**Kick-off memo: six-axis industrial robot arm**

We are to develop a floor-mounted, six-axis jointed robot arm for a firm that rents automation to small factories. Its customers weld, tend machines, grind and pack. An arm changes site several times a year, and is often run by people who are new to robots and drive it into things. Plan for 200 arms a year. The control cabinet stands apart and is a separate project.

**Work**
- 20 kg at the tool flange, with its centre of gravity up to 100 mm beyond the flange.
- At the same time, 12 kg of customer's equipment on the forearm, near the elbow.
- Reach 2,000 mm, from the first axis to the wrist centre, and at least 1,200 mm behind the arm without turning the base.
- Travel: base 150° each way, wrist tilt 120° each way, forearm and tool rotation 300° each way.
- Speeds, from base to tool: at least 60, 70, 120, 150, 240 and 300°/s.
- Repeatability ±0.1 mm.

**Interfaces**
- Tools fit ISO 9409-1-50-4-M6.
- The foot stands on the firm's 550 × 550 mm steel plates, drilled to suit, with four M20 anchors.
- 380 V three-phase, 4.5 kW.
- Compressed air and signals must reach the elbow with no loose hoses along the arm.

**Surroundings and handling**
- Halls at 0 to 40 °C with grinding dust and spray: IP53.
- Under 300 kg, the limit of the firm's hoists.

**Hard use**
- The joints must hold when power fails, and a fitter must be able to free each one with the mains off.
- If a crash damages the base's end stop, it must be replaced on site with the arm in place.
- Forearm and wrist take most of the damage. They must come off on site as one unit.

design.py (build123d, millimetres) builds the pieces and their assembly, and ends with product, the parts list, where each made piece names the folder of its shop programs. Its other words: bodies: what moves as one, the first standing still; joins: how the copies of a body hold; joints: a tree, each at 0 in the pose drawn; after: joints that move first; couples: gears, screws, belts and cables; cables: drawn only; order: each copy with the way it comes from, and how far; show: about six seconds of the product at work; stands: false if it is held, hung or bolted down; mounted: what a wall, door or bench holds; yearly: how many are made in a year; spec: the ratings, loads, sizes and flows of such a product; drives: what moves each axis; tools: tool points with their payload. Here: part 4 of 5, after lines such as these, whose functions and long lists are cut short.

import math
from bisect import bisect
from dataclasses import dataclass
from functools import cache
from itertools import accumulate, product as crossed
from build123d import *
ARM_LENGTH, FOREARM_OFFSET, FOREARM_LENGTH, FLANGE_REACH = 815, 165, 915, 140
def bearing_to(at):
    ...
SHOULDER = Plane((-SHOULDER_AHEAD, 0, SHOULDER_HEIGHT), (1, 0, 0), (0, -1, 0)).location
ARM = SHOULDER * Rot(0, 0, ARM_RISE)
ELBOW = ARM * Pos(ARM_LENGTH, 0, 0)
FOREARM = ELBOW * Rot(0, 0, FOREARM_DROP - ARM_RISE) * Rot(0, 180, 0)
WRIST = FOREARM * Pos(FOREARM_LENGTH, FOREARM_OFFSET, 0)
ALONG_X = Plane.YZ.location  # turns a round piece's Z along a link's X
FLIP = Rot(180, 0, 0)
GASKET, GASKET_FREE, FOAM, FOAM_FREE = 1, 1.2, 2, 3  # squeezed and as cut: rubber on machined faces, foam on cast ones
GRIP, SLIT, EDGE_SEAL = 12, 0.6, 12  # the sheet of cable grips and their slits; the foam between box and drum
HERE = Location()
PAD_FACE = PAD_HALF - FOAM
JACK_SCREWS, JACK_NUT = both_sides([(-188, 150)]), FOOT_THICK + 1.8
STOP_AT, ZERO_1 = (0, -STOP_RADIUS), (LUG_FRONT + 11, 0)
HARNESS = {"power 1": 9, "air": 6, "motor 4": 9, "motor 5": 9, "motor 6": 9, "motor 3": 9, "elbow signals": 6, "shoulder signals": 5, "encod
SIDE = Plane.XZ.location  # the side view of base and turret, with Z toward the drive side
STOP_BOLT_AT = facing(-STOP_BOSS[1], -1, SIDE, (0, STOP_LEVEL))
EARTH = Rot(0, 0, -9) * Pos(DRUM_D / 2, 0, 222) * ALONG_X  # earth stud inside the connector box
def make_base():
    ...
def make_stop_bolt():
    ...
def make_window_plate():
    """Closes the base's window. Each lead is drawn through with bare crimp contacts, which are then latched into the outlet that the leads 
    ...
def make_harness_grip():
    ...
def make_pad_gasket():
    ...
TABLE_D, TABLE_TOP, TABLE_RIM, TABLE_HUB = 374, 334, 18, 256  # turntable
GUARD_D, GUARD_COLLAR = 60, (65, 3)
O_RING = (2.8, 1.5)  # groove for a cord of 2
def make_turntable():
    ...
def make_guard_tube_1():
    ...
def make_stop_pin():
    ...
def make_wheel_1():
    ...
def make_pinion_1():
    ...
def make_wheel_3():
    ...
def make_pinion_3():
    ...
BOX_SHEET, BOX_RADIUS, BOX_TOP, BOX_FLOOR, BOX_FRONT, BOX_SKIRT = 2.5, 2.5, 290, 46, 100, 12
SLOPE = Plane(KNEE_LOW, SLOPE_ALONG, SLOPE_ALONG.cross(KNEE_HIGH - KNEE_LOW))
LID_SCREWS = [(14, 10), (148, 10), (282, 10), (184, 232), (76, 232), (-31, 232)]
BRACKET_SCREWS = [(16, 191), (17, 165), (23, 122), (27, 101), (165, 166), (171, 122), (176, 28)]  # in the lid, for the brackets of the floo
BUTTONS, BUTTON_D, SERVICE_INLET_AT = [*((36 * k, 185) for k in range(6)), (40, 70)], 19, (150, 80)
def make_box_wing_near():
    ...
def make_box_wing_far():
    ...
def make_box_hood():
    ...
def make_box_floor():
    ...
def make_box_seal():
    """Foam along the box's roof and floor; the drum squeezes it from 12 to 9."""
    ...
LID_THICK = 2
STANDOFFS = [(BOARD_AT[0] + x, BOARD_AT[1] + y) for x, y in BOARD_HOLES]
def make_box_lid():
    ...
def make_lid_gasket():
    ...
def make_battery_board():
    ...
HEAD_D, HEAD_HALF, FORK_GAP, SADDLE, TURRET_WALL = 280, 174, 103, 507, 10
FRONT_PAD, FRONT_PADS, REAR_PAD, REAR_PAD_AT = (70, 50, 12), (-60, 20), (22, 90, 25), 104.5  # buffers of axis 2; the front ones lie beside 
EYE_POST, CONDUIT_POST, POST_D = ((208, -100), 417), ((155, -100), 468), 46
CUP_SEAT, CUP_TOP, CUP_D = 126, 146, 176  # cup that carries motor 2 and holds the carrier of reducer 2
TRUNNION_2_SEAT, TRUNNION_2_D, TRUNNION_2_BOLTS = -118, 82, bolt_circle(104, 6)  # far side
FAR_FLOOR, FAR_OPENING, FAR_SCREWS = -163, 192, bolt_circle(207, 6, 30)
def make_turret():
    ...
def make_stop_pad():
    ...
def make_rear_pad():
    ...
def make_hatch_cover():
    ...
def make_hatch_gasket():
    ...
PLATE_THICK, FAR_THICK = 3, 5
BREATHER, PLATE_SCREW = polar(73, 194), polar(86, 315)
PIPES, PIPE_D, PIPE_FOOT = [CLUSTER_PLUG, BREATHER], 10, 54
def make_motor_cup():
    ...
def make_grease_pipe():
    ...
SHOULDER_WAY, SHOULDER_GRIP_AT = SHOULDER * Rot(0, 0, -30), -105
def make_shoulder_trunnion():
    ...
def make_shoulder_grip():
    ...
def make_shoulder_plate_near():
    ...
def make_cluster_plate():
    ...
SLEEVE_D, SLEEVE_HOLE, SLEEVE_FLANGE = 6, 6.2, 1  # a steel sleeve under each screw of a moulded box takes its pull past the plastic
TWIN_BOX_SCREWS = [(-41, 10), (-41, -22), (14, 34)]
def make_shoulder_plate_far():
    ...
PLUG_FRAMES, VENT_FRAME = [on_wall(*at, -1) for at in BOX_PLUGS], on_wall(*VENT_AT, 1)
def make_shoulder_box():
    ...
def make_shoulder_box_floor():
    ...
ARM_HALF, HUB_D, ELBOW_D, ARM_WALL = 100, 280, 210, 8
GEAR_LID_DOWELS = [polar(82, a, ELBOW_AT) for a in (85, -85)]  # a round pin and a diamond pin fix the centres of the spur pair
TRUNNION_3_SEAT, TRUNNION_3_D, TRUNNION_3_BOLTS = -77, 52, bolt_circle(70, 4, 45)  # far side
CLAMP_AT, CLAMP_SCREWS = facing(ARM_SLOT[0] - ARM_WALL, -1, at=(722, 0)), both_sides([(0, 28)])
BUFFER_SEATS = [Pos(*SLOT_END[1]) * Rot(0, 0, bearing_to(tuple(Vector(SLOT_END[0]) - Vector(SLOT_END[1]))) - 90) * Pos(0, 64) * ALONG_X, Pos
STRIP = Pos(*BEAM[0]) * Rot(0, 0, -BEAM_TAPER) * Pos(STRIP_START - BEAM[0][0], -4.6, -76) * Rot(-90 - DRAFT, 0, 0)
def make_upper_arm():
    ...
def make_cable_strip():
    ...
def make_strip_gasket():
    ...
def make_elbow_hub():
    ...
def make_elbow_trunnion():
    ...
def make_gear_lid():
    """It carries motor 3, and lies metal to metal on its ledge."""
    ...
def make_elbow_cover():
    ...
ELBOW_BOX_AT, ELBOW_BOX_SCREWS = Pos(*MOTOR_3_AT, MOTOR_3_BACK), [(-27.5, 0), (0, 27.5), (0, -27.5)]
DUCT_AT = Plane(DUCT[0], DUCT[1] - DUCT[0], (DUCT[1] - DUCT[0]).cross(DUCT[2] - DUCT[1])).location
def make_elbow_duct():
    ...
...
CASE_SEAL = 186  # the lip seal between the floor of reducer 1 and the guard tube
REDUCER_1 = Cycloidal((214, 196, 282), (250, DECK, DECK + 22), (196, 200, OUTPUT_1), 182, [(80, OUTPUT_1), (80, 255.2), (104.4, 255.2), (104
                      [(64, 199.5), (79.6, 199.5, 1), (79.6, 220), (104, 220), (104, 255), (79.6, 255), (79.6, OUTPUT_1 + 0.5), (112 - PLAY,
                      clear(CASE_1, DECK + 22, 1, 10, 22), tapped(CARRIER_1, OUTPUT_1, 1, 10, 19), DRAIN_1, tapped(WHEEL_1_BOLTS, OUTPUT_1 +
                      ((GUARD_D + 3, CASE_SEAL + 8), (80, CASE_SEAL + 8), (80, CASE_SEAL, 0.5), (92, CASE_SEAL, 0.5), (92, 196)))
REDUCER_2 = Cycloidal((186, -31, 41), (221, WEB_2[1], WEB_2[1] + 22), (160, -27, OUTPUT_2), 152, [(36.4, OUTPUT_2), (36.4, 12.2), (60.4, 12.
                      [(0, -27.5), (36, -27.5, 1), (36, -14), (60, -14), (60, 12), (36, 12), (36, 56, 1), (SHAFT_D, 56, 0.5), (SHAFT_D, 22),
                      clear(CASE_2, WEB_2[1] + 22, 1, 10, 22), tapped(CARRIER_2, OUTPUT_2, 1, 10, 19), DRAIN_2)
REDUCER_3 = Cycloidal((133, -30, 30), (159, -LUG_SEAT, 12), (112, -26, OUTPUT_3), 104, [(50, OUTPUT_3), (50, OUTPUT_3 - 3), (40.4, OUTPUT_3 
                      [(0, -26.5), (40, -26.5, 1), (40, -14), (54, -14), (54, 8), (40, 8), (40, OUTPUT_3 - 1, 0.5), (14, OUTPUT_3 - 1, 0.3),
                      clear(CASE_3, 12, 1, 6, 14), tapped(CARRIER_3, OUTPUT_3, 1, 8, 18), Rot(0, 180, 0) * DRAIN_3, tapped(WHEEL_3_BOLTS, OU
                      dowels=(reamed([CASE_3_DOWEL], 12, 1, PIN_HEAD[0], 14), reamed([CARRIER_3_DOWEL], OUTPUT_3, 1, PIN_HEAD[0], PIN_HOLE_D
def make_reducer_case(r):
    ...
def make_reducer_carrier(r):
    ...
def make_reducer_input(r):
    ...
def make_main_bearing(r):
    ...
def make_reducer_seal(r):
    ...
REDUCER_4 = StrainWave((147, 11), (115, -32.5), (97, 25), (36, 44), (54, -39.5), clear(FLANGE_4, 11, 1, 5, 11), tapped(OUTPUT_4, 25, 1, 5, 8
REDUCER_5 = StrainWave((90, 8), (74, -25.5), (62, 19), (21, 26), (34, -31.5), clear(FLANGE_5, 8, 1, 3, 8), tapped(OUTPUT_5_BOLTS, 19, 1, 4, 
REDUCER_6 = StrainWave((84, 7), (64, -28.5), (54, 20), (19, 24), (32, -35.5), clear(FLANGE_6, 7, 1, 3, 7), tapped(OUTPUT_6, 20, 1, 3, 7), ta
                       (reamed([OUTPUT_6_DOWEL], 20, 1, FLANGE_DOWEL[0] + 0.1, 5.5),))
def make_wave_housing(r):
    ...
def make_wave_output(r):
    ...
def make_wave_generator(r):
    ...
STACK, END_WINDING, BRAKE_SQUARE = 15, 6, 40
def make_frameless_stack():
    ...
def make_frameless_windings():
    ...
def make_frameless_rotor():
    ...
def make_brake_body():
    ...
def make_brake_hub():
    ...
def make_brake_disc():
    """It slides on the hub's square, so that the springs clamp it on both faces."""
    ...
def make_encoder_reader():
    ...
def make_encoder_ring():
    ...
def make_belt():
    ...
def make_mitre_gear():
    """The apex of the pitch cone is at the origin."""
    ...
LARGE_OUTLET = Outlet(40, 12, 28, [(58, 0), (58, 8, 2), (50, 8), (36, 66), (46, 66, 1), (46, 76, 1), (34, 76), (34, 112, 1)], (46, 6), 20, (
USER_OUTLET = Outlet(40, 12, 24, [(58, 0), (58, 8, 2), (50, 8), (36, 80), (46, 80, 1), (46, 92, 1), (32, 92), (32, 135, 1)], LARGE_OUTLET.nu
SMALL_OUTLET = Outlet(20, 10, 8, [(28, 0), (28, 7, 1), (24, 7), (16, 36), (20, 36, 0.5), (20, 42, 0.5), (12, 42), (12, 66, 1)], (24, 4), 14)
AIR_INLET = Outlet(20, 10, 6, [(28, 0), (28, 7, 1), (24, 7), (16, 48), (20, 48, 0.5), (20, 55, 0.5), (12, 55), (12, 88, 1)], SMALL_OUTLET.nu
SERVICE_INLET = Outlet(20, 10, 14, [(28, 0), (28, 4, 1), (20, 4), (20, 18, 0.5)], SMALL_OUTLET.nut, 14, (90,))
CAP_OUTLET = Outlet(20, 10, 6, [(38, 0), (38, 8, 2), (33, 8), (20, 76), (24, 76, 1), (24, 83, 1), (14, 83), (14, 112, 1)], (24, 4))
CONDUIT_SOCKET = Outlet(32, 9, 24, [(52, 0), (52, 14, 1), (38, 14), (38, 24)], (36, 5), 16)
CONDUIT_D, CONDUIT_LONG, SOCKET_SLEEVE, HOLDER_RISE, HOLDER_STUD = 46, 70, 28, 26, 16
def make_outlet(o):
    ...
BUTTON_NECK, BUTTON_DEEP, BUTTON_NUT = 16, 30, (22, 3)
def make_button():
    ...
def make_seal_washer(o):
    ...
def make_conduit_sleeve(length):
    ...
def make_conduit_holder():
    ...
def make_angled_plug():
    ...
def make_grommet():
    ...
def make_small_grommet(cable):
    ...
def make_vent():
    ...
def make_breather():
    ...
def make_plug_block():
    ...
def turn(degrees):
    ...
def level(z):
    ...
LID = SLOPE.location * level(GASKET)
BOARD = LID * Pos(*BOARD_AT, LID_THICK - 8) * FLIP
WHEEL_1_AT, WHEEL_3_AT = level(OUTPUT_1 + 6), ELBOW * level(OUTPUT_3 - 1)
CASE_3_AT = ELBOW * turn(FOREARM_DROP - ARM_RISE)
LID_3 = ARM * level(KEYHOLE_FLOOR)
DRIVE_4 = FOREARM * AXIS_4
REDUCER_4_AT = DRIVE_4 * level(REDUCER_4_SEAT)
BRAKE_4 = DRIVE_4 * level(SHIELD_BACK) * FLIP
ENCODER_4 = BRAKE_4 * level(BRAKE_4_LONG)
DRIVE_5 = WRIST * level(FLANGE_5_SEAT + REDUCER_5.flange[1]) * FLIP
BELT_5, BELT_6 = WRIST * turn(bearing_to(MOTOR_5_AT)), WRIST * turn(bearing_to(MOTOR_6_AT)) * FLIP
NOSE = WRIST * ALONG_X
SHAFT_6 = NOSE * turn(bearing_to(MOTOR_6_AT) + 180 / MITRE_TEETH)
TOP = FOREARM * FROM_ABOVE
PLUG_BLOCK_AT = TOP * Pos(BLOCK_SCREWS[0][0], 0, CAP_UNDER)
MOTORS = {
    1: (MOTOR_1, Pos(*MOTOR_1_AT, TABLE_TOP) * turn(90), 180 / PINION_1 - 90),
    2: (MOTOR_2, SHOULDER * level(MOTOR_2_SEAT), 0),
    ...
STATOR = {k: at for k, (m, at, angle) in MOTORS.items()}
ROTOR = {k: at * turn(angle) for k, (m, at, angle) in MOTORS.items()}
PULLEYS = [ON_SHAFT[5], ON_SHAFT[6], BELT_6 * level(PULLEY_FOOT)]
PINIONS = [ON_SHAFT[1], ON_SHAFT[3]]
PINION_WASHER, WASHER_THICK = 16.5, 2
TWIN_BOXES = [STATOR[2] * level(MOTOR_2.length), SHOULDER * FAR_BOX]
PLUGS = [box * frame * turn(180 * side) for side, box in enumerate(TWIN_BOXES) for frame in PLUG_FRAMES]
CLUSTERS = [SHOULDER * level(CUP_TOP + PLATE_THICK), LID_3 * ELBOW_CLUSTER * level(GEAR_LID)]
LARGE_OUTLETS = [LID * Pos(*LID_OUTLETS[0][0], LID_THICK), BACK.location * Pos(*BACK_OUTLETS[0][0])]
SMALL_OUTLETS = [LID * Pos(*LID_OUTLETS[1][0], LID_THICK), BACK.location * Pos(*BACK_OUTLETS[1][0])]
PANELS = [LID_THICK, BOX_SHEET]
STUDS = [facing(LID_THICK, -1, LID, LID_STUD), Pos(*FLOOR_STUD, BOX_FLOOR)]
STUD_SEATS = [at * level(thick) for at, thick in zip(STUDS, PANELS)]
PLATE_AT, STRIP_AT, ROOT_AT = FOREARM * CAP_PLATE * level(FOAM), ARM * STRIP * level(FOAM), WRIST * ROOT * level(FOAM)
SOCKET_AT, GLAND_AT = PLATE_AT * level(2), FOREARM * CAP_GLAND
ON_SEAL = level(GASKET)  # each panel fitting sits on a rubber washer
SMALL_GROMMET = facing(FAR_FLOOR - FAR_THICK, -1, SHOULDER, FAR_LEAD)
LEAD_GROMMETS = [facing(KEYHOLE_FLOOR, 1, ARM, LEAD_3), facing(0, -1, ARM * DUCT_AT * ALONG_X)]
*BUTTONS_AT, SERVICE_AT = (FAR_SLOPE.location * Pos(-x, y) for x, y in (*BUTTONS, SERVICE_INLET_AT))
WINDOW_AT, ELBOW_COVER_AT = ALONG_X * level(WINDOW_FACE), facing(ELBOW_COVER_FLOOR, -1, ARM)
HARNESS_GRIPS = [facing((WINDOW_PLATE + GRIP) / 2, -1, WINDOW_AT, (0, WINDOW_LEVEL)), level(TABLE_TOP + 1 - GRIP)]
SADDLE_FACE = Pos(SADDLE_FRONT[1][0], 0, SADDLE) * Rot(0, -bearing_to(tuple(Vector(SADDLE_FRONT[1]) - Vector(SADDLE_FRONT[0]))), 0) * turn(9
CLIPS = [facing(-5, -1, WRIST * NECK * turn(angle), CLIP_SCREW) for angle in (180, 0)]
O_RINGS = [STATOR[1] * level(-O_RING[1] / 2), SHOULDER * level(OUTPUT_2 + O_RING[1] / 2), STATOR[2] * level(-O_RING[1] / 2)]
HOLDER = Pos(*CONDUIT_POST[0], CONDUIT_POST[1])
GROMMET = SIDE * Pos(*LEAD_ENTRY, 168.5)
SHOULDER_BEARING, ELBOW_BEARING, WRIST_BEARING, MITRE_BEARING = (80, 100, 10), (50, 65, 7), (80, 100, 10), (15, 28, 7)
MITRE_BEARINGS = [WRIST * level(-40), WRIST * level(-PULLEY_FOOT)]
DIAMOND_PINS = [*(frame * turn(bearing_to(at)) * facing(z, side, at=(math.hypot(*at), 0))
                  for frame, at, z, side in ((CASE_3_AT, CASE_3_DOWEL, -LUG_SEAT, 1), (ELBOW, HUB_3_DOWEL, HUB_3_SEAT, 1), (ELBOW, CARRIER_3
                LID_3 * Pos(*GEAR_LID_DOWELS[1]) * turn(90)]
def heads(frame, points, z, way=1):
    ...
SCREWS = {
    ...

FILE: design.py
    "Flange screw 4": ("ISO4762", 5, 35, heads(REDUCER_4_AT, HOUSING_BOLTS, REDUCER_4.flange[1])),
    "Rotor screw": ("ISO4762", 4, 30, heads(DRIVE_4, INPUT_4, -54, -1)),
    "Shield screw": ("ISO4762", 4, 16, heads(DRIVE_4, SHIELD_BOLTS, SHIELD_BACK, -1)),
    "Brake screw": ("ISO4762", 3, 45, heads(ENCODER_4, BRAKE_4_BOLTS, ENCODER_4_LONG + GUARD_BUSH + SLEEVE_FLANGE)),
    "Coupling screw": ("ISO10642", 5, 16, [DRIVE_4 * at * level(TUBE_SEAT - 0.3) for at in COUPLING]),

    "Ring screw": ("ISO7380", 3, 6, [DRIVE_4 * half * at * level(TUBE_D / 2) for half in RING_HALVES for at in RING_SCREWS]),
    "Output screw 4": ("ISO4762", 5, 16, heads(DRIVE_4, OUTPUT_4, HUB_4_WEB)),
    "Tie bolt": ("ISO4762", 6, 100, heads(DRIVE_4, TIE_BOLTS, HUB_4_END + 7, -1)),
    "Clip screw": ("ISO7380", 5, 10, [at * level(CLIP_FOOT) for at in CLIPS]),
    "Root cover screw": ("ISO7380", 4, 10, heads(ROOT_AT, ROOT_SCREWS, 2)),
    "Motor screw 5": ("ISO4762", 4, 10, heads(STATOR[5], MOTOR_5.bolts, MOTOR_5.flange)),
    "Motor screw 6": ("ISO4762", 4, 10, heads(STATOR[6], MOTOR_6.bolts, MOTOR_6.flange)),
    "Motor plate screw": ("ISO4762", 4, 10, [at for plate in (MOTOR_5_PLATE, MOTOR_6_PLATE) for at in heads(WRIST * plate, MOTOR_PLATE_SCREWS, MOTOR_PLATE_THICK)]),
    "Pulley screw": ("ISO7380", 5, 12, [at * level(PULLEY_SCREW_SEAT) for at in PULLEYS]),
    "Flange screw 5": ("ISO4762", 3, 14, heads(WRIST, FLANGE_5, FLANGE_5_SEAT + REDUCER_5.flange[1])),
    "Output screw 5": ("ISO4762", 4, 10, heads(WRIST, OUTPUT_5_BOLTS, 22.2, -1)),
    "Input screw 5": ("ISO4762", 3, 8, heads(BELT_5, INPUT_5, BELT_LEVEL + 4)),
    "Cartridge screw": ("ISO4762", 5, 30, heads(WRIST, CARTRIDGE_BOLTS, 8 - PULLEY_FOOT, -1)),
    "Bearing cap screw": ("ISO4762", 4, 10, heads(WRIST, BEARING_CAP_SCREWS, BEARING_5_TOP - 2, -1)),
    "Input screw 6": ("ISO4762", 3, 8, heads(SHAFT_6, INPUT_6, INPUT_6_END - 4, -1)),
    "Nose screw": ("ISO4762", 3, 30, heads(NOSE, FLANGE_6, 107)),
    "Nose plug": ("ISO7380", 3, 5, [NOSE * at * level(r) for at, r in NOSE_PLUGS]),
    "Output screw 6": ("ISO4762", 3, 25, heads(NOSE, OUTPUT_6, FLANGE_REACH - 15)),
    "Cover screw": ("ISO4762", 4, 20, [at for s in (1, -1) for at in heads(WRIST, COVER_SCREWS, s * COVER_SEAT, s)]),
}
# These clamp less than their diameter, too little to stay stretched, and have a lock washer under the head
SHORT_GRIP = ["Earth screw", "Bracket screw", "Pinion screw", "Near plate screw", "Clamp screw", "Ring screw", "Clip screw", "Pulley screw", "Bearing cap screw"]
LOCKED = {size: {f"{name}-{k}": at for name in SHORT_GRIP if SCREWS[name][1] == size for k, at in enumerate(SCREWS[name][3], 1)} for size in LOCK_WASHER}
WASHER_UNDER = {screw: f"Lock washer M{size}-{k}" for size, seats in LOCKED.items() for k, screw in enumerate(seats, 1)}
BOX_SLEEVES = [*(at for box in TWIN_BOXES for at in heads(box, TWIN_BOX_SCREWS, 0)), *heads(STATOR[3], ELBOW_BOX_SCREWS, MOTOR_3.length)]


def screws(name):
    standard, size, length, places = SCREWS[name]
    washer = LOCK_WASHER[size][2] if name in SHORT_GRIP else 0
    return [at * level(washer) * make_screw(standard, size, length) for at in places]


def lock_washers(size):
    return [at * make_ring(*LOCK_WASHER[size]) for at in LOCKED[size].values()]


if __name__ == "__main__":
    assembly = Compound(children=[
        HERE * make_base(),  # Base-1
        *screws("Jack screw"),  # Jack screw
        *[at * make_lock_nut(10, 16, 8.4) for at in heads(HERE, JACK_SCREWS, JACK_NUT)],  # Jack nut
        STOP_BOLT_AT * make_stop_bolt(),  # Stop bolt-1
        *screws("Stop screw"),  # Stop screw
        *screws("Drain plug"),  # Drain plug
        WINDOW_AT * make_window_plate(),  # Window plate-1
        *screws("Window screw"),  # Window screw
        *[at * make_harness_grip() for at in HARNESS_GRIPS],  # Harness grip
        *[SIDE * level(z) * make_pad_gasket() for z in (PAD_FACE, -PAD_FACE - FOAM_FREE)],  # Pad gasket
        *[at * make_ring_terminal() for at in (*STUD_SEATS, EARTH)],  # Earth terminal
        *[at * make_stud() for at in STUDS],  # Earth stud
        *[at * level(TERMINAL_THICK) * make_lock_nut(6, 10, 5.2) for at in STUD_SEATS],  # Earth nut
        *screws("Earth screw"),  # Earth screw
        HERE * make_box_wing_near(),  # Box wing near-1
        HERE * make_box_wing_far(),  # Box wing far-1
        HERE * make_box_hood(),  # Box hood-1
        level(BOX_FLOOR) * make_box_floor(),  # Box floor-1
        *[level(z) * make_box_seal() for z in (BOX_FLOOR + BOX_SHEET, BOX_TOP - BOX_SHEET - EDGE_SEAL)],  # Box seal
        *screws("Box screw"),  # Box screw
        *[at * make_clinch_nut() for at in heads(SLOPE.location, LID_SCREWS, -BOX_SHEET, -1)],  # Lid nut
        SLOPE.location * make_lid_gasket(),  # Lid gasket-1
        LID * make_box_lid(),  # Box lid-1
        *screws("Lid screw"),  # Lid screw
        *[at * make_clinch_nut() for at in heads(LID, BRACKET_SCREWS, 0, -1)],  # Bracket nut
        *screws("Bracket screw"),  # Bracket screw
        *[at * make_ring(3, 4.2, 8) for at in heads(LID, STANDOFFS, LID_THICK, -1)],  # Standoff
        BOARD * make_battery_board(),  # Battery board-1
        *screws("Board screw"),  # Board screw
        *[at * make_seal_washer(LARGE_OUTLET) for at in LARGE_OUTLETS],  # Large seal
        LARGE_OUTLETS[0] * ON_SEAL * make_outlet(LARGE_OUTLET),  # Large outlet-1
        LARGE_OUTLETS[1] * ON_SEAL * make_outlet(USER_OUTLET),  # User outlet-1
        *[at * level(-t) * FLIP * make_lock_nut(40, *LARGE_OUTLET.nut) for at, t in zip(LARGE_OUTLETS, PANELS)],  # Large lock nut
        *[at * make_seal_washer(SMALL_OUTLET) for at in (*SMALL_OUTLETS, GLAND_AT, SERVICE_AT)],  # Small seal
        SMALL_OUTLETS[0] * ON_SEAL * make_outlet(SMALL_OUTLET),  # Small outlet-1
        SMALL_OUTLETS[1] * ON_SEAL * make_outlet(AIR_INLET),  # Air inlet-1
        *[at * level(-t) * FLIP * make_lock_nut(20, *SMALL_OUTLET.nut) for at, t in zip([*SMALL_OUTLETS, GLAND_AT, SERVICE_AT], [*PANELS, CAP_WALL, BOX_SHEET])],  # Small lock nut
        SERVICE_AT * ON_SEAL * make_outlet(SERVICE_INLET),  # Service inlet-1
        *[at * make_ring(BUTTON_D, 22, GASKET_FREE) for at in BUTTONS_AT],  # Button seal
        *[at * ON_SEAL * make_button() for at in BUTTONS_AT],  # Release button
        *[at * level(-BOX_SHEET) * FLIP * make_lock_nut(BUTTON_D, *BUTTON_NUT) for at in BUTTONS_AT],  # Button nut
        HERE * make_reducer_case(REDUCER_1),  # Reducer 1 case-1
        *[HERE * level(z) * make_main_bearing(REDUCER_1) for z in REDUCER_1.bearings],  # Reducer 1 main bearing
        HERE * level(REDUCER_1.head + 1) * make_reducer_seal(REDUCER_1),  # Reducer 1 seal-1
        HERE * make_reducer_carrier(REDUCER_1),  # Reducer 1 carrier-1
        HERE * make_reducer_input(REDUCER_1),  # Reducer 1 input-1
        level(CASE_SEAL) * make_lip_seal(GUARD_D, 80, 8),  # Case seal-1
        *screws("Case screw 1"),  # Case screw 1
        WHEEL_1_AT * make_wheel_1(),  # Wheel 1-1
        WHEEL_1_AT * level(12.5) * make_lip_seal(GUARD_D, 80, 8),  # Wheel seal-1
        *screws("Wheel screw 1"),  # Wheel screw 1
        HERE * make_turntable(),  # Turntable-1
        level(TABLE_TOP) * make_guard_tube_1(),  # Guard tube 1-1
        Pos(*STOP_AT, TABLE_TOP) * make_stop_pin(),  # Stop pin-1
        *screws("Carrier screw 1"),  # Carrier screw 1
        HERE * make_turret(),  # Turret-1
        *screws("Turret screw"),  # Turret screw
        STATOR[1] * make_motor_stator(MOTOR_1),  # Motor 1 stator-1
        STATOR[1] * make_motor_windings(MOTOR_1),  # Motor 1 windings-1
        ROTOR[1] * make_motor_rotor(MOTOR_1),  # Motor 1 rotor-1
        STATOR[1] * make_motor_brake(MOTOR_1),  # Motor 1 brake-1
        STATOR[1] * make_motor_encoder(MOTOR_1),  # Motor 1 encoder-1
        *screws("Motor screw 1"),  # Motor screw 1
        PINIONS[0] * make_pinion_1(),  # Pinion 1-1
        *[at * level(PINION_WASHER) * make_ring(6.6, 22, WASHER_THICK) for at in PINIONS],  # Pinion washer
        *screws("Pinion screw"),  # Pinion screw
        *[at * make_o_ring(100) for at in O_RINGS],  # Large O-ring
        level(SADDLE) * make_hatch_gasket(),  # Hatch gasket-1
        level(SADDLE + FOAM) * make_hatch_cover(),  # Hatch cover-1
        *screws("Hatch screw"),  # Hatch screw
        *[SADDLE_FACE * Pos(y, 4) * make_stop_pad() for y in FRONT_PADS],  # Stop pad
        Pos(REAR_PAD_AT, 0, SADDLE) * make_rear_pad(),  # Rear pad-1
        Pos(*EYE_POST[0], EYE_POST[1]) * turn(-20) * make_eye_bolt(),  # Lifting eye-1
        HOLDER * make_conduit_holder(),  # Conduit holder-1
        HOLDER * SIDE * Pos(0, HOLDER_RISE, -CONDUIT_LONG / 2) * make_conduit_sleeve(CONDUIT_LONG),  # Conduit holder sleeve-1
        GROMMET * make_grommet(),  # Grommet-1
        ARM * make_reducer_case(REDUCER_2),  # Reducer 2 case-1
        *[ARM * level(z) * make_main_bearing(REDUCER_2) for z in REDUCER_2.bearings],  # Reducer 2 main bearing
        ARM * level(REDUCER_2.head + 1) * make_reducer_seal(REDUCER_2),  # Reducer 2 seal-1
        SHOULDER * make_reducer_carrier(REDUCER_2),  # Reducer 2 carrier-1
        SHOULDER * make_reducer_input(REDUCER_2),  # Reducer 2 input-1
        *screws("Case screw 2"),  # Case screw 2
        SHOULDER * make_motor_cup(),  # Motor cup-1
        *[SHOULDER * Pos(*at) * make_grease_pipe() for at in PIPES],  # Grease pipe
        *screws("Way plug"),  # Way plug
        *screws("Cup screw"),  # Cup screw
        *screws("Carrier screw 2"),  # Carrier screw 2
        STATOR[2] * make_motor_stator(MOTOR_2),  # Motor 2 stator-1
        STATOR[2] * make_motor_windings(MOTOR_2),  # Motor 2 windings-1
        ROTOR[2] * make_motor_rotor(MOTOR_2),  # Motor 2 rotor-1
        STATOR[2] * make_motor_brake(MOTOR_2),  # Motor 2 brake-1
        STATOR[2] * make_motor_encoder(MOTOR_2),  # Motor 2 encoder-1
        *screws("Motor screw 2"),  # Motor screw 2
        SHOULDER * level(TRUNNION_2_SEAT - 10) * make_shoulder_trunnion(),  # Shoulder trunnion-1
        SHOULDER_WAY * level(SHOULDER_GRIP_AT) * make_shoulder_grip(),  # Shoulder grip-1
        *screws("Shoulder trunnion screw"),  # Shoulder trunnion screw
        ARM * level(-ARM_HALF) * make_bearing_ring(*SHOULDER_BEARING, True),  # Shoulder bearing outer ring-1
        ARM * level(-ARM_HALF) * make_bearing_ring(*SHOULDER_BEARING, False),  # Shoulder bearing inner ring-1
        ARM * level(-ARM_HALF) * make_balls(*SHOULDER_BEARING),  # Shoulder bearing balls-1
        SHOULDER * level(CUP_TOP) * make_shoulder_plate_near(),  # Shoulder plate near-1
        *screws("Near plate screw"),  # Near plate screw
        CLUSTERS[0] * Pos(*BREATHER) * make_breather(),  # Breather-1
        *[at * make_cluster_plate() for at in CLUSTERS],  # Cluster plate
        *screws("Shoulder cluster screw"),  # Shoulder cluster screw
        *screws("Elbow cluster screw"),  # Elbow cluster screw
        *screws("Grease plug"),  # Grease plug
        SHOULDER * level(FAR_FLOOR - FAR_THICK) * make_shoulder_plate_far(),  # Shoulder plate far-1
        SMALL_GROMMET * make_small_grommet(HARNESS["shoulder signals"]),  # Small grommet-1
        *[at * make_small_grommet(HARNESS["motor 3"]) for at in LEAD_GROMMETS],  # Lead grommet
        *screws("Far plate screw"),  # Far plate screw
        *[at * make_shoulder_box() for at in TWIN_BOXES],  # Shoulder box
        *[at * make_shoulder_box_floor() for at in TWIN_BOXES],  # Shoulder box floor
        *[at * make_box_sleeve() for at in BOX_SLEEVES],  # Box sleeve
        *screws("Near box screw"),  # Near box screw
        *screws("Far box screw"),  # Far box screw
        *[at * VENT_FRAME * make_vent() for at in TWIN_BOXES],  # Box vent
        PLUGS[0] * make_angled_plug(),  # Angled plug-1
        *[at * make_angled_plug() for at in PLUGS[1:]],  # Signal plug
        *screws("Plug screw"),  # Plug screw
        ARM * make_upper_arm(),  # Upper arm-1
        *screws("Arm plug"),  # Arm plug
        ARM * STRIP * make_strip_gasket(),  # Strip gasket-1
        STRIP_AT * make_cable_strip(),  # Cable strip-1
        *screws("Strip screw"),  # Strip screw
        *[ARM * at * make_buffer() for at in BUFFER_SEATS],  # Buffer
        CASE_3_AT * make_reducer_case(REDUCER_3),  # Reducer 3 case-1
        *[CASE_3_AT * level(z) * make_main_bearing(REDUCER_3) for z in REDUCER_3.bearings],  # Reducer 3 main bearing
        CASE_3_AT * level(REDUCER_3.head + 1) * make_reducer_seal(REDUCER_3),  # Reducer 3 seal-1
        ELBOW * make_reducer_carrier(REDUCER_3),  # Reducer 3 carrier-1
        ELBOW * make_reducer_input(REDUCER_3),  # Reducer 3 input-1
        *screws("Case screw 3"),  # Case screw 3
        ELBOW * make_elbow_hub(),  # Elbow hub-1
        *screws("Hub screw"),  # Hub screw
        *screws("Carrier screw 3"),  # Carrier screw 3
        *[at * make_locating_pin(True) for at in DIAMOND_PINS],  # Elbow dowel
        WHEEL_3_AT * make_wheel_3(),  # Wheel 3-1
        *screws("Wheel screw 3"),  # Wheel screw 3
        LID_3 * Pos(*GEAR_LID_DOWELS[0]) * make_locating_pin(False),  # Lid dowel-1
        LID_3 * make_gear_lid(),  # Gear lid-1
        *screws("Gear lid screw"),  # Gear lid screw
        STATOR[3] * level(-O_RING[1] / 2) * make_o_ring(74),  # Small O-ring-1
        STATOR[3] * make_motor_stator(MOTOR_3),  # Motor 3 stator-1
        STATOR[3] * make_motor_windings(MOTOR_3),  # Motor 3 windings-1
        ROTOR[3] * make_motor_rotor(MOTOR_3),  # Motor 3 rotor-1
        STATOR[3] * make_motor_brake(MOTOR_3),  # Motor 3 brake-1
        STATOR[3] * make_motor_encoder(MOTOR_3),  # Motor 3 encoder-1
        *screws("Motor screw 3"),  # Motor screw 3
        PINIONS[1] * make_pinion_3(),  # Pinion 3-1
        ARM * ELBOW_BOX_AT * make_elbow_box(),  # Elbow box-1
        ARM * ELBOW_BOX_AT * make_elbow_box_floor(),  # Elbow box floor-1
        ARM * DUCT_AT * make_elbow_duct(),  # Elbow duct-1
        *screws("Elbow box screw"),  # Elbow box screw
        ELBOW * level(TRUNNION_3_SEAT - 6) * make_elbow_trunnion(),  # Elbow trunnion-1
        ARM * CLAMP_AT * make_harness_clamp(),  # Harness clamp-1
        *screws("Clamp screw"),  # Clamp screw
        *screws("Elbow trunnion screw"),  # Elbow trunnion screw
        ELBOW * level(-LUG_FAR) * make_bearing_ring(*ELBOW_BEARING, True),  # Elbow bearing outer ring-1
        ELBOW * level(-LUG_FAR) * make_bearing_ring(*ELBOW_BEARING, False),  # Elbow bearing inner ring-1
        ELBOW * level(-LUG_FAR) * make_balls(*ELBOW_BEARING),  # Elbow bearing balls-1
        ELBOW_COVER_AT * make_elbow_cover(),  # Elbow cover-1
        *screws("Elbow cover screw"),  # Elbow cover screw
        FOREARM * make_elbow_housing(),  # Elbow housing-1
        PLUG_BLOCK_AT * make_plug_block(),  # Plug block-1
        *screws("Plug block screw"),  # Plug block screw
        TOP * level(CAP_UNDER - (CAP_FOAM - CAP_GASKET) / 2) * make_cap_gasket_low(),  # Cap gasket low-1
        FOREARM * ALONG_X * level(CAP_FRONT - (CAP_GASKET + CAP_FOAM) / 2) * make_cap_gasket_front(),  # Cap gasket front-1
        FOREARM * make_elbow_cap(),  # Elbow cap-1
        *screws("Cap screw"),  # Cap screw
        GLAND_AT * ON_SEAL * make_outlet(CAP_OUTLET),  # Cap outlet-1
        FOREARM * CAP_PLATE * make_plate_gasket(),  # Plate gasket-1
        PLATE_AT * make_cap_plate(),  # Cap plate-1
        *screws("Cap plate screw"),  # Cap plate screw
        SOCKET_AT * make_seal_washer(CONDUIT_SOCKET),  # Socket seal-1
        SOCKET_AT * ON_SEAL * make_outlet(CONDUIT_SOCKET),  # Conduit socket-1
        SOCKET_AT * ON_SEAL * level(14) * make_conduit_sleeve(SOCKET_SLEEVE),  # Conduit socket sleeve-1
        PLATE_AT * FLIP * make_lock_nut(32, *CONDUIT_SOCKET.nut),  # Socket lock nut-1
        DRIVE_4 * make_drive_housing(),  # Drive housing-1
        REDUCER_4_AT * make_wave_housing(REDUCER_4),  # Reducer 4 housing-1
        REDUCER_4_AT * make_wave_output(REDUCER_4),  # Reducer 4 output-1
        REDUCER_4_AT * make_wave_generator(REDUCER_4),  # Reducer 4 wave generator-1
        *screws("Bench screw"),  # Bench screw
        *screws("Flange screw 4"),  # Flange screw 4
        DRIVE_4 * make_rotor_shaft(),  # Rotor shaft-1
        *screws("Rotor screw"),  # Rotor screw
        DRIVE_4 * level(STATOR_SEAT - STACK) * make_frameless_stack(),  # Motor 4 stator-1
        *[DRIVE_4 * level(z) * make_frameless_windings() for z in (STATOR_SEAT, STATOR_SEAT - STACK - END_WINDING)],  # Motor 4 windings
        DRIVE_4 * level(STATOR_SEAT - STACK - 2) * make_frameless_rotor(),  # Motor 4 rotor-1
        DRIVE_4 * make_end_shield(),  # End shield-1
        *screws("Shield screw"),  # Shield screw
        DRIVE_4 * level(SHIELD_BACK + 2) * make_bearing_ring(*ROTOR_BEARING, True),  # Rotor bearing outer ring-1
        DRIVE_4 * level(SHIELD_BACK + 2) * make_bearing_ring(*ROTOR_BEARING, False),  # Rotor bearing inner ring-1
        DRIVE_4 * level(SHIELD_BACK + 2) * make_balls(*ROTOR_BEARING),  # Rotor bearing balls-1
        BRAKE_4 * make_brake_body(),  # Brake 4 body-1
        BRAKE_4 * level(0.5) * make_brake_hub(),  # Brake 4 hub-1
        BRAKE_4 * level(3.2) * make_brake_disc(),  # Brake 4 disc-1
        ENCODER_4 * make_encoder_reader(),  # Encoder 4 reader-1
        ENCODER_4 * level(2) * make_encoder_ring(),  # Encoder 4 ring-1
        ENCODER_4 * level(ENCODER_4_LONG) * make_guard_bush(),  # Guard bush-1
        *[at * make_brake_sleeve() for at in heads(ENCODER_4, BRAKE_4_BOLTS, ENCODER_4_LONG)],  # Brake sleeve
        *screws("Brake screw"),  # Brake screw
        *[DRIVE_4 * half * make_bright_ring() for half in RING_HALVES],  # Bright ring
        *screws("Ring screw"),  # Ring screw
        DRIVE_4 * make_forearm_hub(),  # Forearm hub-1
        *screws("Coupling screw"),  # Coupling screw
        DRIVE_4 * make_forearm_tube(),  # Forearm tube-1
        DRIVE_4 * make_guard_tube_4(),  # Guard tube 4-1
        *screws("Output screw 4"),  # Output screw 4
        *screws("Tie bolt"),  # Tie bolt
        WRIST * make_fork(),  # Fork-1
        *[at * make_cable_clip() for at in CLIPS],  # Cable clip
        *screws("Clip screw"),  # Clip screw
        WRIST * ROOT * make_root_gasket(),  # Root gasket-1
        ROOT_AT * make_root_cover(),  # Root cover-1
        *screws("Root cover screw"),  # Root cover screw
        *[WRIST * at * make_motor_plate() for at in (MOTOR_5_PLATE, MOTOR_6_PLATE)],  # Motor plate
        *screws("Motor plate screw"),  # Motor plate screw
        STATOR[5] * make_motor_stator(MOTOR_5),  # Motor 5 stator-1
        STATOR[5] * make_motor_windings(MOTOR_5),  # Motor 5 windings-1
        ROTOR[5] * make_motor_rotor(MOTOR_5),  # Motor 5 rotor-1
        STATOR[5] * make_motor_brake(MOTOR_5),  # Motor 5 brake-1
        STATOR[5] * make_motor_encoder(MOTOR_5),  # Motor 5 encoder-1
        *screws("Motor screw 5"),  # Motor screw 5
        STATOR[6] * make_motor_stator(MOTOR_6),  # Motor 6 stator-1
        STATOR[6] * make_motor_windings(MOTOR_6),  # Motor 6 windings-1
        ROTOR[6] * make_motor_rotor(MOTOR_6),  # Motor 6 rotor-1
        STATOR[6] * make_motor_brake(MOTOR_6),  # Motor 6 brake-1
        STATOR[6] * make_motor_encoder(MOTOR_6),  # Motor 6 encoder-1
        *screws("Motor screw 6"),  # Motor screw 6
        *[at * make_pulley() for at in PULLEYS],  # Pulley
        *[at * make_pulley_flange() for at in PULLEYS],  # Pulley flange
        *screws("Pulley screw"),  # Pulley screw
        *[at * level(BELT_LEVEL) * make_belt() for at in (BELT_5, BELT_6)],  # Belt
        DRIVE_5 * make_wave_housing(REDUCER_5),  # Reducer 5 housing-1
        DRIVE_5 * make_wave_output(REDUCER_5),  # Reducer 5 output-1
        DRIVE_5 * turn(-bearing_to(MOTOR_5_AT)) * make_wave_generator(REDUCER_5),  # Reducer 5 wave generator-1
        *screws("Flange screw 5"),  # Flange screw 5
        *screws("Output screw 5"),  # Output screw 5
        BELT_5 * level(BELT_LEVEL) * make_reducer_pulley(),  # Reducer pulley-1
        *screws("Input screw 5"),  # Input screw 5

        WRIST * make_wrist_body(),  # Wrist body-1
        WRIST * make_wrist_cartridge(),  # Wrist cartridge-1
        *screws("Cartridge screw"),  # Cartridge screw
        WRIST * level(BEARING_5_TOP) * make_bearing_ring(*WRIST_BEARING, True),  # Wrist bearing outer ring-1
        WRIST * level(BEARING_5_TOP) * make_bearing_ring(*WRIST_BEARING, False),  # Wrist bearing inner ring-1
        WRIST * level(BEARING_5_TOP) * make_balls(*WRIST_BEARING),  # Wrist bearing balls-1
        WRIST * level(BEARING_5_TOP - 2) * make_bearing_cap(),  # Bearing cap-1
        *screws("Bearing cap screw"),  # Bearing cap screw
        *[at * make_small_bearing_ring(*MITRE_BEARING, True) for at in MITRE_BEARINGS],  # Mitre bearing outer ring
        *[at * make_small_bearing_ring(*MITRE_BEARING, False) for at in MITRE_BEARINGS],  # Mitre bearing inner ring
        WRIST * make_mitre_spacer(),  # Mitre spacer-1
        BELT_6 * make_mitre_shaft(),  # Mitre shaft-1
        BELT_6 * level(KEY_AT) * ALONG_X * level(SMALL_SHAFT / 2 - 3) * make_key(),  # Key-1
        *[at * make_mitre_gear() for at in (BELT_6, SHAFT_6)],  # Mitre gear
        *[at * level(MITRE_PIN) * ALONG_X * level(SPRING_PIN_L / 2) * turn(90) * make_spring_pin() for at in (BELT_6, SHAFT_6)],  # Gear pin
        SHAFT_6 * make_input_stub(),  # Input stub-1
        *screws("Input screw 6"),  # Input screw 6
        NOSE * level(SEAT_6) * make_wave_housing(REDUCER_6),  # Reducer 6 housing-1
        NOSE * level(SEAT_6) * make_wave_output(REDUCER_6),  # Reducer 6 output-1
        SHAFT_6 * level(SEAT_6) * make_wave_generator(REDUCER_6),  # Reducer 6 wave generator-1
        NOSE * make_nose_sleeve(),  # Nose sleeve-1
        *screws("Nose screw"),  # Nose screw
        *screws("Nose plug"),  # Nose plug
        NOSE * make_tool_flange(),  # Tool flange-1
        NOSE * Pos(*OUTPUT_6_DOWEL, OUTPUT_6_FACE - FLANGE_DOWEL[1] / 2) * make_dowel(*FLANGE_DOWEL),  # Flange dowel-1
        *screws("Output screw 6"),  # Output screw 6
        *[WRIST * level(z) * make_cover_gasket() for z in (FORK_HALF, -COVER_UNDER)],  # Cover gasket
        WRIST * make_wrist_cover_far(),  # Wrist cover far-1
        WRIST * make_wrist_cover_near(),  # Wrist cover near-1
        *screws("Cover screw"),  # Cover screw
        *lock_washers(3),  # Lock washer M3
        *lock_washers(4),  # Lock washer M4
        *lock_washers(5),  # Lock washer M5
        *lock_washers(6),  # Lock washer M6
    ])


# ---------------------------------------------------------------- the product
SALMON, BLACK, DARK, BRIGHT = "#cb7f6f paint", "black paint", "#29292b plastic", "bright steel"
# The aluminium castings are A356-T6: the foundry heat-treats them before they are machined
CAST, ALLOY, STEEL, SHEET, GEAR_STEEL, RUBBER = "aluminium A356", "aluminium 6061-T6", "steel C45", "mild steel S235", "case-hardening steel 16MnCr5", "rubber NBR"
BOX_PLASTIC = "PC V0"  # two of the drive boxes lie on motors and hold their power leads
MADE = {
    "Base": ("cast iron", BLACK), "Box wing near": (SHEET, BLACK), "Box wing far": (SHEET, BLACK), "Box hood": (SHEET, BLACK), "Box floor": (SHEET, BLACK),
    "Box lid": (SHEET, "#333335 paint"), "Battery board": ("FR4", "green"),
    "Turntable": (ALLOY, "aluminium"), "Guard tube 1": (STEEL, "steel"), "Wheel 1": (GEAR_STEEL, "steel"), "Pinion 1": (GEAR_STEEL, "steel"),
    "Turret": (CAST, SALMON), "Hatch cover": (SHEET, SALMON), "Motor cup": (ALLOY, "aluminium"), "Shoulder trunnion": (STEEL, "steel"),
    "Shoulder plate near": (SHEET, SALMON), "Shoulder plate far": (SHEET, SALMON), "Cluster plate": (SHEET, BLACK), "Shoulder box": (BOX_PLASTIC, DARK),
    "Shoulder box floor": (BOX_PLASTIC, DARK),
    "Upper arm": (CAST, SALMON), "Cable strip": (ALLOY, "#55565a paint"), "Elbow hub": (STEEL, "steel"), "Wheel 3": (GEAR_STEEL, "steel"), "Pinion 3": (GEAR_STEEL, "steel"),
    "Gear lid": (ALLOY, SALMON), "Elbow box": (BOX_PLASTIC, DARK), "Elbow box floor": (BOX_PLASTIC, DARK), "Elbow duct": ("PA6", "black plastic"),
    "Elbow trunnion": (STEEL, "steel"), "Elbow cover": (CAST, SALMON),
    "Elbow housing": (CAST, SALMON), "Elbow cap": (CAST, SALMON), "Cap plate": (SHEET, SALMON),
    "Drive housing": (ALLOY, SALMON), "Rotor shaft": (STEEL, "steel"), "End shield": (ALLOY, "aluminium"), "Bright ring": ("stainless steel 304", "polished stainless steel"),
    "Forearm tube": (ALLOY, SALMON), "Guard tube 4": ("stainless steel 304", "stainless steel"), "Fork": (CAST, SALMON), "Root cover": (SHEET, SALMON), "Motor plate": (SHEET, "zinc steel"),
    "Wrist cover far": (CAST, SALMON), "Wrist cover near": (CAST, SALMON), "Pulley": (ALLOY, "aluminium"), "Reducer pulley": (ALLOY, "aluminium"),
    "Wrist body": (ALLOY, "aluminium"), "Wrist cartridge": (ALLOY, "aluminium"), "Bearing cap": (SHEET, "zinc steel"), "Mitre shaft": (STEEL, "steel"), "Input stub": (STEEL, "steel"),
    "Nose sleeve": ("stainless steel 303", "stainless steel"), "Tool flange": ("stainless steel 303", "stainless steel"),
    "Stop pin": ("alloy steel 42CrMo4", "steel"), "Grease pipe": (SHEET, "steel"), "Guard bush": ("acetal (POM)", "black plastic"), "Pulley flange": (ALLOY, "aluminium"), "Mitre spacer": (STEEL, "steel"),
    "Stop bolt": (STEEL, "blackened steel"), "Window plate": (SHEET, "zinc steel"), "Forearm hub": (ALLOY, "aluminium"),
    **dict.fromkeys(["Stop pad", "Rear pad", "Lid gasket", "Cover gasket", "Harness grip", "Shoulder grip"], (RUBBER, "black rubber")),
    **dict.fromkeys(["Pad gasket", "Box seal", "Hatch gasket", "Strip gasket", "Cap gasket low", "Cap gasket front", "Plate gasket", "Root gasket"], ("foam", "black rubber")),
}
COPIES = {"Standoff": len(STANDOFFS), "Lid nut": len(LID_SCREWS), "Bracket nut": len(BRACKET_SCREWS), "Elbow dowel": len(DIAMOND_PINS), "Box sleeve": len(BOX_SLEEVES), "Brake sleeve": len(BRAKE_4_BOLTS),
          **{name: len(kind[3]) for name, kind in SCREWS.items()}, **{f"Lock washer M{size}": len(seats) for size, seats in LOCKED.items()},
          **dict.fromkeys(["Release button", "Button seal", "Button nut"], len(BUTTONS)), **dict.fromkeys(["Small seal", "Small lock nut"], 4),
          **dict.fromkeys(["Signal plug", "Earth terminal", "Large O-ring", "Pulley", "Pulley flange"], 3),
          **dict.fromkeys(["Jack nut", "Harness grip", "Stop pad", "Pad gasket", "Box seal", "Earth stud", "Earth nut", "Large seal", "Large lock nut", "Reducer 1 main bearing", "Reducer 2 main bearing",
                           "Reducer 3 main bearing", "Pinion washer", "Grease pipe", "Cluster plate", "Shoulder box", "Shoulder box floor", "Box vent", "Lead grommet", "Buffer", "Motor 4 windings",
                           "Bright ring", "Cable clip", "Motor plate", "Belt", "Mitre bearing outer ring", "Mitre bearing inner ring", "Mitre gear", "Gear pin", "Cover gasket"], 2)}


def every(*names):
    """The copies of these pieces; a name that ends in a copy's number stands for that one."""
    return [copy for name in names for copy in ([name] if "-" in name[-3:] else [f"{name}-{k + 1}" for k in range(COPIES.get(name, 1))])]


def bought(name, material, finish, grams, threads=()):
    return {"bought": name, "material": material, "finish": finish, "grams": grams, **({"threads": list(threads)} if threads else {})}


def thread(d, pitch, z0, z1, male=True):
    return [{"male": male, "d": d, "pitch": pitch, "from": [0, 0, z0], "to": [0, 0, z1]}]


def servo(k, rating, grams):
    m = MOTORS[k][0]
    name = f"AC servo motor {rating}, 380 V, flange {m.side}, with thermal sensor, 24 V brake and multi-turn absolute encoder"
    return {f"Motor {k} stator": bought(name, "aluminium and laminated steel", BLACK, round(0.53 * grams), m.box_threads.threads()),
            f"Motor {k} windings": bought(name, "copper", "copper", round(0.2 * grams)),
            f"Motor {k} rotor": bought(name, "steel with neodymium magnets", "steel", round(0.18 * grams), m.end_thread.threads()),
            f"Motor {k} brake": bought(name, "steel", "zinc steel", round(0.06 * grams)),
            f"Motor {k} encoder": bought(name, "aluminium", BLACK, round(0.03 * grams))}


def cycloidal(k, r, name, grams):
    return {f"Reducer {k} case": bought(name, "alloy steel", "grey steel", grams[0]), f"Reducer {k} carrier": bought(name, "alloy steel", "steel", grams[1], r.output.threads()),
            f"Reducer {k} input": bought(name, "alloy steel", BRIGHT, grams[2], r.input.threads() if r.input else ()),
            f"Reducer {k} main bearing": bought(name, "bearing steel", BRIGHT, grams[3]), f"Reducer {k} seal": bought(name, "rubber", "black rubber", grams[4])}


def strain_wave(k, r, name, grams):
    return {f"Reducer {k} housing": bought(name, "alloy steel", "grey steel", grams[0]), f"Reducer {k} output": bought(name, "bearing steel", BRIGHT, grams[1], r.output_threads.threads()),
            f"Reducer {k} wave generator": bought(name, "alloy steel", BRIGHT, grams[2], r.input_threads.threads())}


def sealed_bearing(number, size, rating):
    return "deep groove ball bearing {}-2RS, {} x {} x {}, {} kN".format(number, *size, rating)


def thin_bearing(piece, number, size, rating, grams):
    name = sealed_bearing(number, size, rating)
    return {f"{piece} {part}": bought(name, "bearing steel", "ground steel", round(share * grams)) for part, share in (("outer ring", 0.46), ("inner ring", 0.41), ("balls", 0.13))}


def outlet(o, name, grams, material="PA6", finish="black plastic"):
    return bought(name, material, finish, grams, thread(o.thread, 1.5, 0, -o.neck))


def lock_nut(o, grams):
    return bought(f"lock nut M{o.thread}x1.5 for panel fittings", "brass", "nickel", grams, thread(o.thread, 1.5, 0, o.nut[1], False))


FRAMELESS, BRAKE = "frameless servo motor 0.75 kW, 3000 rpm, 2.4 N m, 380 V, stator 100 x 15, with thermal sensor", "spring-applied brake 2.5 N m, 24 V, 80 x 20, with square hub, bore 35 with flats"
ENCODER = "absolute ring encoder, multi-turn, 5 V, bore 35 with flats"
HOLDER_NAME, SOCKET_NAME = "conduit holder NW36 with M10 stud", "conduit socket NW36 with 12-pole insert, M32"
PIECES = {
    **{name: {"folder": name.lower().replace(" ", "_"), "material": material, "finish": finish} for name, (material, finish) in MADE.items()},
    **{name: {"bought": f"{standard} {'' if standard == 'TAPPING' else 'M'}{size}x{length}", "finish": "blackened steel"} for name, (standard, size, length, places) in SCREWS.items()},
    **{f"Lock washer M{size}": bought("ribbed lock washer M{}, {} x {} x {}".format(size, *sizes), "spring steel", "blackened steel", grams)
       for (size, sizes), grams in zip(LOCK_WASHER.items(), (0.06, 0.09, 0.2, 0.25))},
    # Robot-series motors, shorter than general-purpose ones; those of 2,000 rpm run to 3,000, motors 3 and 5 to 5,000, motor 6 to 6,000.
    **servo(1, "1.0 kW, 2000 rpm, 4.8 N m", 6500), **servo(2, "1.5 kW, 2000 rpm, 7.2 N m", 7800), **servo(3, "1.0 kW, 3000 rpm, 3.2 N m", 3800),
    **servo(5, "0.4 kW, 3000 rpm, 1.27 N m", 1700), **servo(6, "0.2 kW, 3000 rpm, 0.64 N m, top speed 6000", 1300),
    **cycloidal(1, REDUCER_1, "hollow cycloidal reducer, 55 to 1, 980 N m, bore 64", (6400, 11000, 2300, 400, 30)),
    **cycloidal(2, REDUCER_2, "cycloidal reducer, 201 to 1, 1225 N m", (4900, 7400, 900, 370, 40)),
    **cycloidal(3, REDUCER_3, "cycloidal reducer, 105 to 1, 410 N m", (2100, 3000, 730, 210, 20)),
    **strain_wave(4, REDUCER_4, "strain wave reducer, hollow unit 32, 100 to 1, 137 N m, bore 36, output bearing for 580 N m", (3060, 900, 400)),
    **strain_wave(5, REDUCER_5, "strain wave reducer, high-torque hollow unit 20, 100 to 1, 52 N m, bore 21", (930, 270, 110)),
    **strain_wave(6, REDUCER_6, "strain wave reducer, high-torque hollow unit 17, 100 to 1, 31 N m, bore 19", (700, 210, 90)),
    "Motor 4 stator": bought(FRAMELESS, "laminated silicon steel", "steel", 390), "Motor 4 windings": bought(FRAMELESS, "copper, potted", "copper", 110),
    "Motor 4 rotor": bought(FRAMELESS, "steel ring with neodymium magnets", "nickel", 177),
    "Brake 4 body": bought(BRAKE, "steel", "zinc steel", 440), "Brake 4 hub": bought(BRAKE, "steel", "steel", 52), "Brake 4 disc": bought(BRAKE, "steel with linings", "grey steel", 48),
    "Encoder 4 reader": bought(ENCODER, "aluminium", "aluminium", 95), "Encoder 4 ring": bought(ENCODER, "steel", "blackened steel", 90),
    **thin_bearing("Shoulder bearing", 61816, SHOULDER_BEARING, 15, 152), **thin_bearing("Elbow bearing", 61810, ELBOW_BEARING, 6.1, 52),
    **thin_bearing("Rotor bearing", 61807, ROTOR_BEARING, 4.4, 30), **thin_bearing("Wrist bearing", 61816, WRIST_BEARING, 15, 152),
    **{f"Mitre bearing {ring} ring": bought(sealed_bearing(61902, MITRE_BEARING, 4.4), "bearing steel", "ground steel", grams) for ring, grams in (("outer", 10), ("inner", 6))},
    **dict.fromkeys(["Wheel seal", "Case seal"], bought("rotary shaft seal 60 x 80 x 8, type A, nbr", "rubber", "black rubber", 39)),
    "Elbow dowel": bought("diamond locating pin DIN 6321 C, 6 x 7, shank 4, hardened", "tool steel", "ground steel", 1.5),
    "Lid dowel": bought("round locating pin DIN 6321 B, 6 x 7, shank 4, hardened", "tool steel", "ground steel", 2), "Flange dowel": {"bought": "ISO2338 {}x{}".format(*FLANGE_DOWEL)},
    "Box sleeve": bought("flanged compression limiter for M4, 6 x 7", "steel", "zinc steel", 1), "Brake sleeve": bought("flanged compression limiter for M3, 6 x 5", "steel", "zinc steel", 1),
    "Buffer": bought("stop buffer 50 x 30, nitrile rubber, with M8 stud", "rubber", "black rubber", 85, thread(8, 1.25, 0, -BUFFER_STUD)),
    "Cable clip": bought("lined cable clip DIN 3016, 9 mm, for M5", "steel", "zinc steel", 6), "Harness clamp": bought("lined saddle clamp for flat bundles, 40 x 9, for two M5", "steel", "zinc steel", 16),
    "Release button": bought("flush push button 19 mm, momentary, 24 V 3 A, IP65", "stainless steel", "stainless steel", 25, thread(BUTTON_D, 1, 0, -BUTTON_NECK)),
    "Button nut": bought("lock nut M19x1 for push buttons", "brass", "nickel", 3, thread(BUTTON_D, 1, 0, BUTTON_NUT[1], False)),
    "Button seal": bought("rubber sealing washer for a 19 mm push button", "rubber", "black rubber", 0.2),
    "Large O-ring": {"bought": "ORING 100x2"}, "Small O-ring": {"bought": "ORING 74x2"}, "Standoff": {"bought": "STANDOFF M3x8", "finish": "blackened steel"},
    "Lid nut": {"bought": "CLINCH M4"}, "Bracket nut": {"bought": "CLINCH M4"}, "Jack nut": {"bought": "ISO4032 M10", "finish": "blackened steel"},
    "Earth stud": {"bought": "STUD M6x12", "finish": "blackened steel"}, "Earth nut": {"bought": "ISO4032 M6"},
    "Gear pin": bought("slotted spring pin ISO 8752 3 x 24, heavy duty, 6.32 kN", "spring steel", "blackened steel", 0.8), "Key": bought("feather key DIN 6885 A, 5 x 5 x 12", STEEL, "steel", 2),
    "Pinion washer": bought("washer DIN440 M6, 22 x 2", "steel", "zinc steel", 5),
    "Belt": bought("timing belt round-tooth 5 mm, 9 wide, endless, 500 long, 100 teeth", "rubber", "black rubber", 15),
    "Mitre gear": bought("mitre gear, module 1.5, 20 teeth, bore 10, hardened and ground", "alloy steel", "steel", 54),
    "Lifting eye": bought("eye bolt DIN580 M16, 700 kg, steel C15E, zinc-plated", "steel", "zinc steel", 273, thread(16, 2, 0, -EYE_SHANK)),
    "Large outlet": outlet(LARGE_OUTLET, "circular connector M40 with strain relief boot, 32 pins, key A, 630 V 16 A", 190), "Large lock nut": lock_nut(LARGE_OUTLET, 28),
    "User outlet": outlet(USER_OUTLET, "circular connector M40 with strain relief boot, 12 sockets, key B, 60 V 4 A", 210),
    "Service inlet": outlet(SERVICE_INLET, "circular connector M20, 2 pins, keyed, 24 V 5 A", 14),
    "Small outlet": outlet(SMALL_OUTLET, "circular connector M20 with strain relief boot", 30), "Small lock nut": lock_nut(SMALL_OUTLET, 6),
    "Air inlet": outlet(AIR_INLET, "bulkhead push-in air coupling M20 for 6 mm hose, with boot", 30), "Cap outlet": outlet(CAP_OUTLET, "bulkhead push-in air coupling M20 for 6 mm hose, with long boot", 50),
    "Conduit socket": outlet(CONDUIT_SOCKET, SOCKET_NAME, 110, "aluminium", "nickel"), "Conduit socket sleeve": bought(SOCKET_NAME, "PA6", "black plastic", 17), "Socket lock nut": lock_nut(CONDUIT_SOCKET, 13),
    **{f"{size} seal": bought(f"rubber sealing washer for an M{o.thread} panel fitting", "rubber", "black rubber", grams)
       for size, o, grams in (("Large", LARGE_OUTLET, 2), ("Small", SMALL_OUTLET, 0.4), ("Socket", CONDUIT_SOCKET, 2))},
    "Conduit holder": bought(HOLDER_NAME, "steel", "zinc steel", 88, thread(10, 1.5, 0, -HOLDER_STUD)), "Conduit holder sleeve": bought(HOLDER_NAME, "PA6", "black plastic", 42),
    "Angled plug": bought("angled servo power connector with through outlet, 6-pole, key A, 630 V 15 A", "PA6", DARK, 120),
    "Signal plug": bought("angled signal connector with through outlet, 12-pole, key B, 60 V 4 A", "PA6", DARK, 120),
    "Earth terminal": bought("crimp ring terminal M6, 2.5 mm2, DIN 46234", "copper", "tin", 2),
    "Grommet": bought("push-in split rubber grommet for a 30 mm hole and two cables, 9 and 8 mm", "rubber", "black rubber", 8),
    **{name: bought(f"push-in split rubber grommet for a 13 mm hole and a {d} mm cable", "rubber", "black rubber", 1) for name, d in (("Small grommet", 5), ("Lead grommet", 9))},
    "Box vent": bought("bond-in vent plug 12 mm", "aluminium", "nickel", 4), "Breather": bought("spring-loaded gearbox breather M6 that opens at 0.3 bar", "PA6", "black plastic", 18, thread(6, 1, 0, -11)),
    "Plug block": bought("distribution block with six keyed sockets, 630 V 6 A", "PA6", "grey plastic", 60),
}


def motor(k):
    return [f"Motor {k} {part}" for part in ("stator", "windings", "brake", "encoder")]


def case(k):
    return [f"Reducer {k} {part}" for part in ("case", "main bearing", "seal")]


def outer(name):
    return [f"{name} outer ring", f"{name} balls"]


def box_sleeves(n):
    """Those of the near (1) and far (2) shoulder box, or of the elbow box (3)."""
    return every("Box sleeve")[3 * n - 3:3 * n]


def washers_under(copies):
    return [WASHER_UNDER[copy] for copy in copies if copy in WASHER_UNDER]


BODIES = {
    "base": every("Base"),
    "turret": every("Reducer 1 carrier", "Turntable", "Guard tube 1", "Harness grip-2", "Stop pin", "Stop pad", "Rear pad", "Carrier screw 1", "Turret", "Turret screw", *motor(1), "Motor screw 1", "Large O-ring", "Hatch gasket", "Hatch cover",
                    "Hatch screw", "Lifting eye", "Conduit holder", "Conduit holder sleeve", "Grommet", "Reducer 2 carrier", "Motor cup", "Cup screw", "Carrier screw 2", *motor(2), "Motor screw 2",
                    "Shoulder trunnion", "Shoulder trunnion screw", "Shoulder bearing inner ring", "Shoulder plate near", "Near plate screw", "Breather", "Cluster plate-1", "Shoulder cluster screw",
                    "Grease plug-1", "Grease plug-3", "Grease plug-4", "Grease pipe", "Way plug", "Shoulder grip", "Small grommet",
                    "Shoulder plate far", "Far plate screw", "Shoulder box", "Shoulder box floor", *box_sleeves(1), *box_sleeves(2), "Near box screw", "Far box screw", "Box vent", "Angled plug", "Signal plug", "Plug screw"),
    "input 1": every("Reducer 1 input", "Wheel 1", "Wheel seal", "Wheel screw 1"),
    "rotor 1": every("Motor 1 rotor", "Pinion 1", "Pinion washer-1", "Pinion screw-1"),
    "rotor 2": every("Motor 2 rotor", "Reducer 2 input"),
    "upper arm": every("Upper arm", "Arm plug", *case(2), "Case screw 2", *outer("Shoulder bearing"), "Cable strip", "Strip screw", "Reducer 3 carrier", "Elbow hub", "Hub screw", "Carrier screw 3", "Gear lid",
                       "Gear lid screw", "Small O-ring", *motor(3), "Motor screw 3", "Cluster plate-2", "Elbow cluster screw", "Grease plug-2", "Elbow box", "Elbow box floor", "Elbow duct", "Elbow box screw", "Elbow trunnion",
                       "Elbow trunnion screw", "Elbow bearing inner ring", "Elbow cover", "Elbow cover screw", "Strip gasket", "Lead grommet", "Harness clamp", "Clamp screw",
                       "Buffer", "Drain plug-2", "Lid dowel", "Elbow dowel-2", "Elbow dowel-3", "Elbow dowel-4", *box_sleeves(3)),
    "input 3": every("Reducer 3 input", "Wheel 3", "Wheel screw 3"),
    "rotor 3": every("Motor 3 rotor", "Pinion 3", "Pinion washer-2", "Pinion screw-2"),
    "elbow": every("Elbow housing", *case(3), "Case screw 3", *outer("Elbow bearing"), "Plug block", "Plug block screw", "Cap gasket low", "Cap gasket front", "Elbow cap", "Cap screw", "Cap outlet",
                   "Small seal-3", "Small lock nut-3", "Socket seal", "Plate gasket", "Cap plate", "Cap plate screw", "Conduit socket", "Conduit socket sleeve", "Socket lock nut", "Drive housing", "Reducer 4 housing", "Flange screw 4", "Motor 4 stator",
                   "Motor 4 windings", "End shield", "Shield screw", *outer("Rotor bearing"), "Brake 4 body", "Encoder 4 reader", "Guard bush", "Brake sleeve", "Brake screw", "Bench screw", "Drain plug-3", "Elbow dowel-1"),
    "rotor 4": every("Reducer 4 wave generator", "Rotor shaft", "Rotor screw", "Motor 4 rotor", "Rotor bearing inner ring", "Brake 4 hub", "Brake 4 disc", "Encoder 4 ring"),
    "forearm": every("Reducer 4 output", "Forearm hub", "Coupling screw", "Bright ring", "Ring screw", "Forearm tube", "Guard tube 4", "Output screw 4", "Tie bolt", "Fork",
                     "Cable clip", "Clip screw", "Root gasket", "Root cover", "Root cover screw", "Motor plate",
                     "Motor plate screw", *motor(5), "Motor screw 5", *motor(6), "Motor screw 6", "Belt", "Reducer 5 housing", "Flange screw 5", *outer("Wrist bearing"), "Bearing cap",
                     "Bearing cap screw", "Cover gasket", "Wrist cover far", "Wrist cover near", "Cover screw"),
    "input 5": every("Reducer 5 wave generator", "Reducer pulley", "Input screw 5"),
    "rotor 5": every("Motor 5 rotor", "Pulley-1", "Pulley flange-1", "Pulley screw-1"),
    "wrist": every("Wrist body", "Reducer 5 output", "Output screw 5", "Wrist cartridge", "Cartridge screw", "Wrist bearing inner ring", "Mitre bearing outer ring", "Reducer 6 housing", "Nose sleeve",
                   "Nose screw", "Nose plug", "Drain plug-4"),
    "input 6": every("Reducer 6 wave generator", "Input stub", "Input screw 6", "Mitre gear-2", "Gear pin-2"),
    "mitre shaft": every("Mitre shaft", "Mitre bearing inner ring", "Mitre spacer", "Mitre gear-1", "Gear pin-1", "Key", "Pulley-3", "Pulley flange-3", "Pulley screw-3"),
    "rotor 6": every("Motor 6 rotor", "Pulley-2", "Pulley flange-2", "Pulley screw-2"),
    "flange": every("Tool flange", "Reducer 6 output", "Output screw 6", "Flange dowel"),
}
BODIES = {body: copies + washers_under(copies) for body, copies in BODIES.items()}


def spot(frame, *at):
    return [round(v, 3) for v in (frame * Pos(*at)).position]


def way(frame, sign=1):
    return [round(sign * v, 5) for v in Plane(frame).z_dir]


def hinge(name, on, moves, frame, sign=1, travel=None):
    return {"name": name, "type": "hinge", "on": on, "moves": moves, "at": spot(frame, 0, 0, 0), "axis": way(frame, sign), **({"range": travel} if travel else {})}


def put(frame, sign, travel, *names):
    return {"put": [name for name in names if name[0] == "@"] or every(*names), "from": way(frame, sign), "travel": travel}


def first(*names):
    return {"put": every(*names)}


def drive_in(name, numbers=None, travel=None):
    """The steps that drive in a set of screws, one step for each direction, each after its lock washers."""
    standard, size, length, places = SCREWS[name]
    steps = {}
    for k in numbers or range(1, len(places) + 1):
        steps.setdefault(tuple(v + 0 for v in way(places[k - 1])), []).append(f"{name}-{k}")
    return [{"put": part, "from": list(direction), "travel": travel or length + 60} for direction, copies in steps.items() for part in (washers_under(copies), copies) if part]


def group(name, *steps):
    return {"group": name, "steps": in_order(*steps)}


def in_order(*steps):
    return [s for step in steps for s in (step if isinstance(step, list) else [step])]


def whole_motor(k):
    return [*motor(k), f"Motor {k} rotor"]


def whole_reducer(k):
    return [*case(k), f"Reducer {k} carrier", f"Reducer {k} input"] if k < 4 else [f"Reducer {k} {part}" for part in ("housing", "output", "wave generator")]


def whole_bearing(name):
    return [*outer(name), f"{name} inner ring"]


def pinion_on(k, n):
    return [put(PINIONS[n - 1], 1, 40, f"Pinion {k}"), put(PINIONS[n - 1], 1, 30, f"Pinion washer-{n}"), *drive_in("Pinion screw", [n])]


def through_panel(frame, seal, fitting, nut):
    return [put(frame, 1, 10, seal), put(frame, 1, 40, fitting), put(frame, -1, 35, nut)]
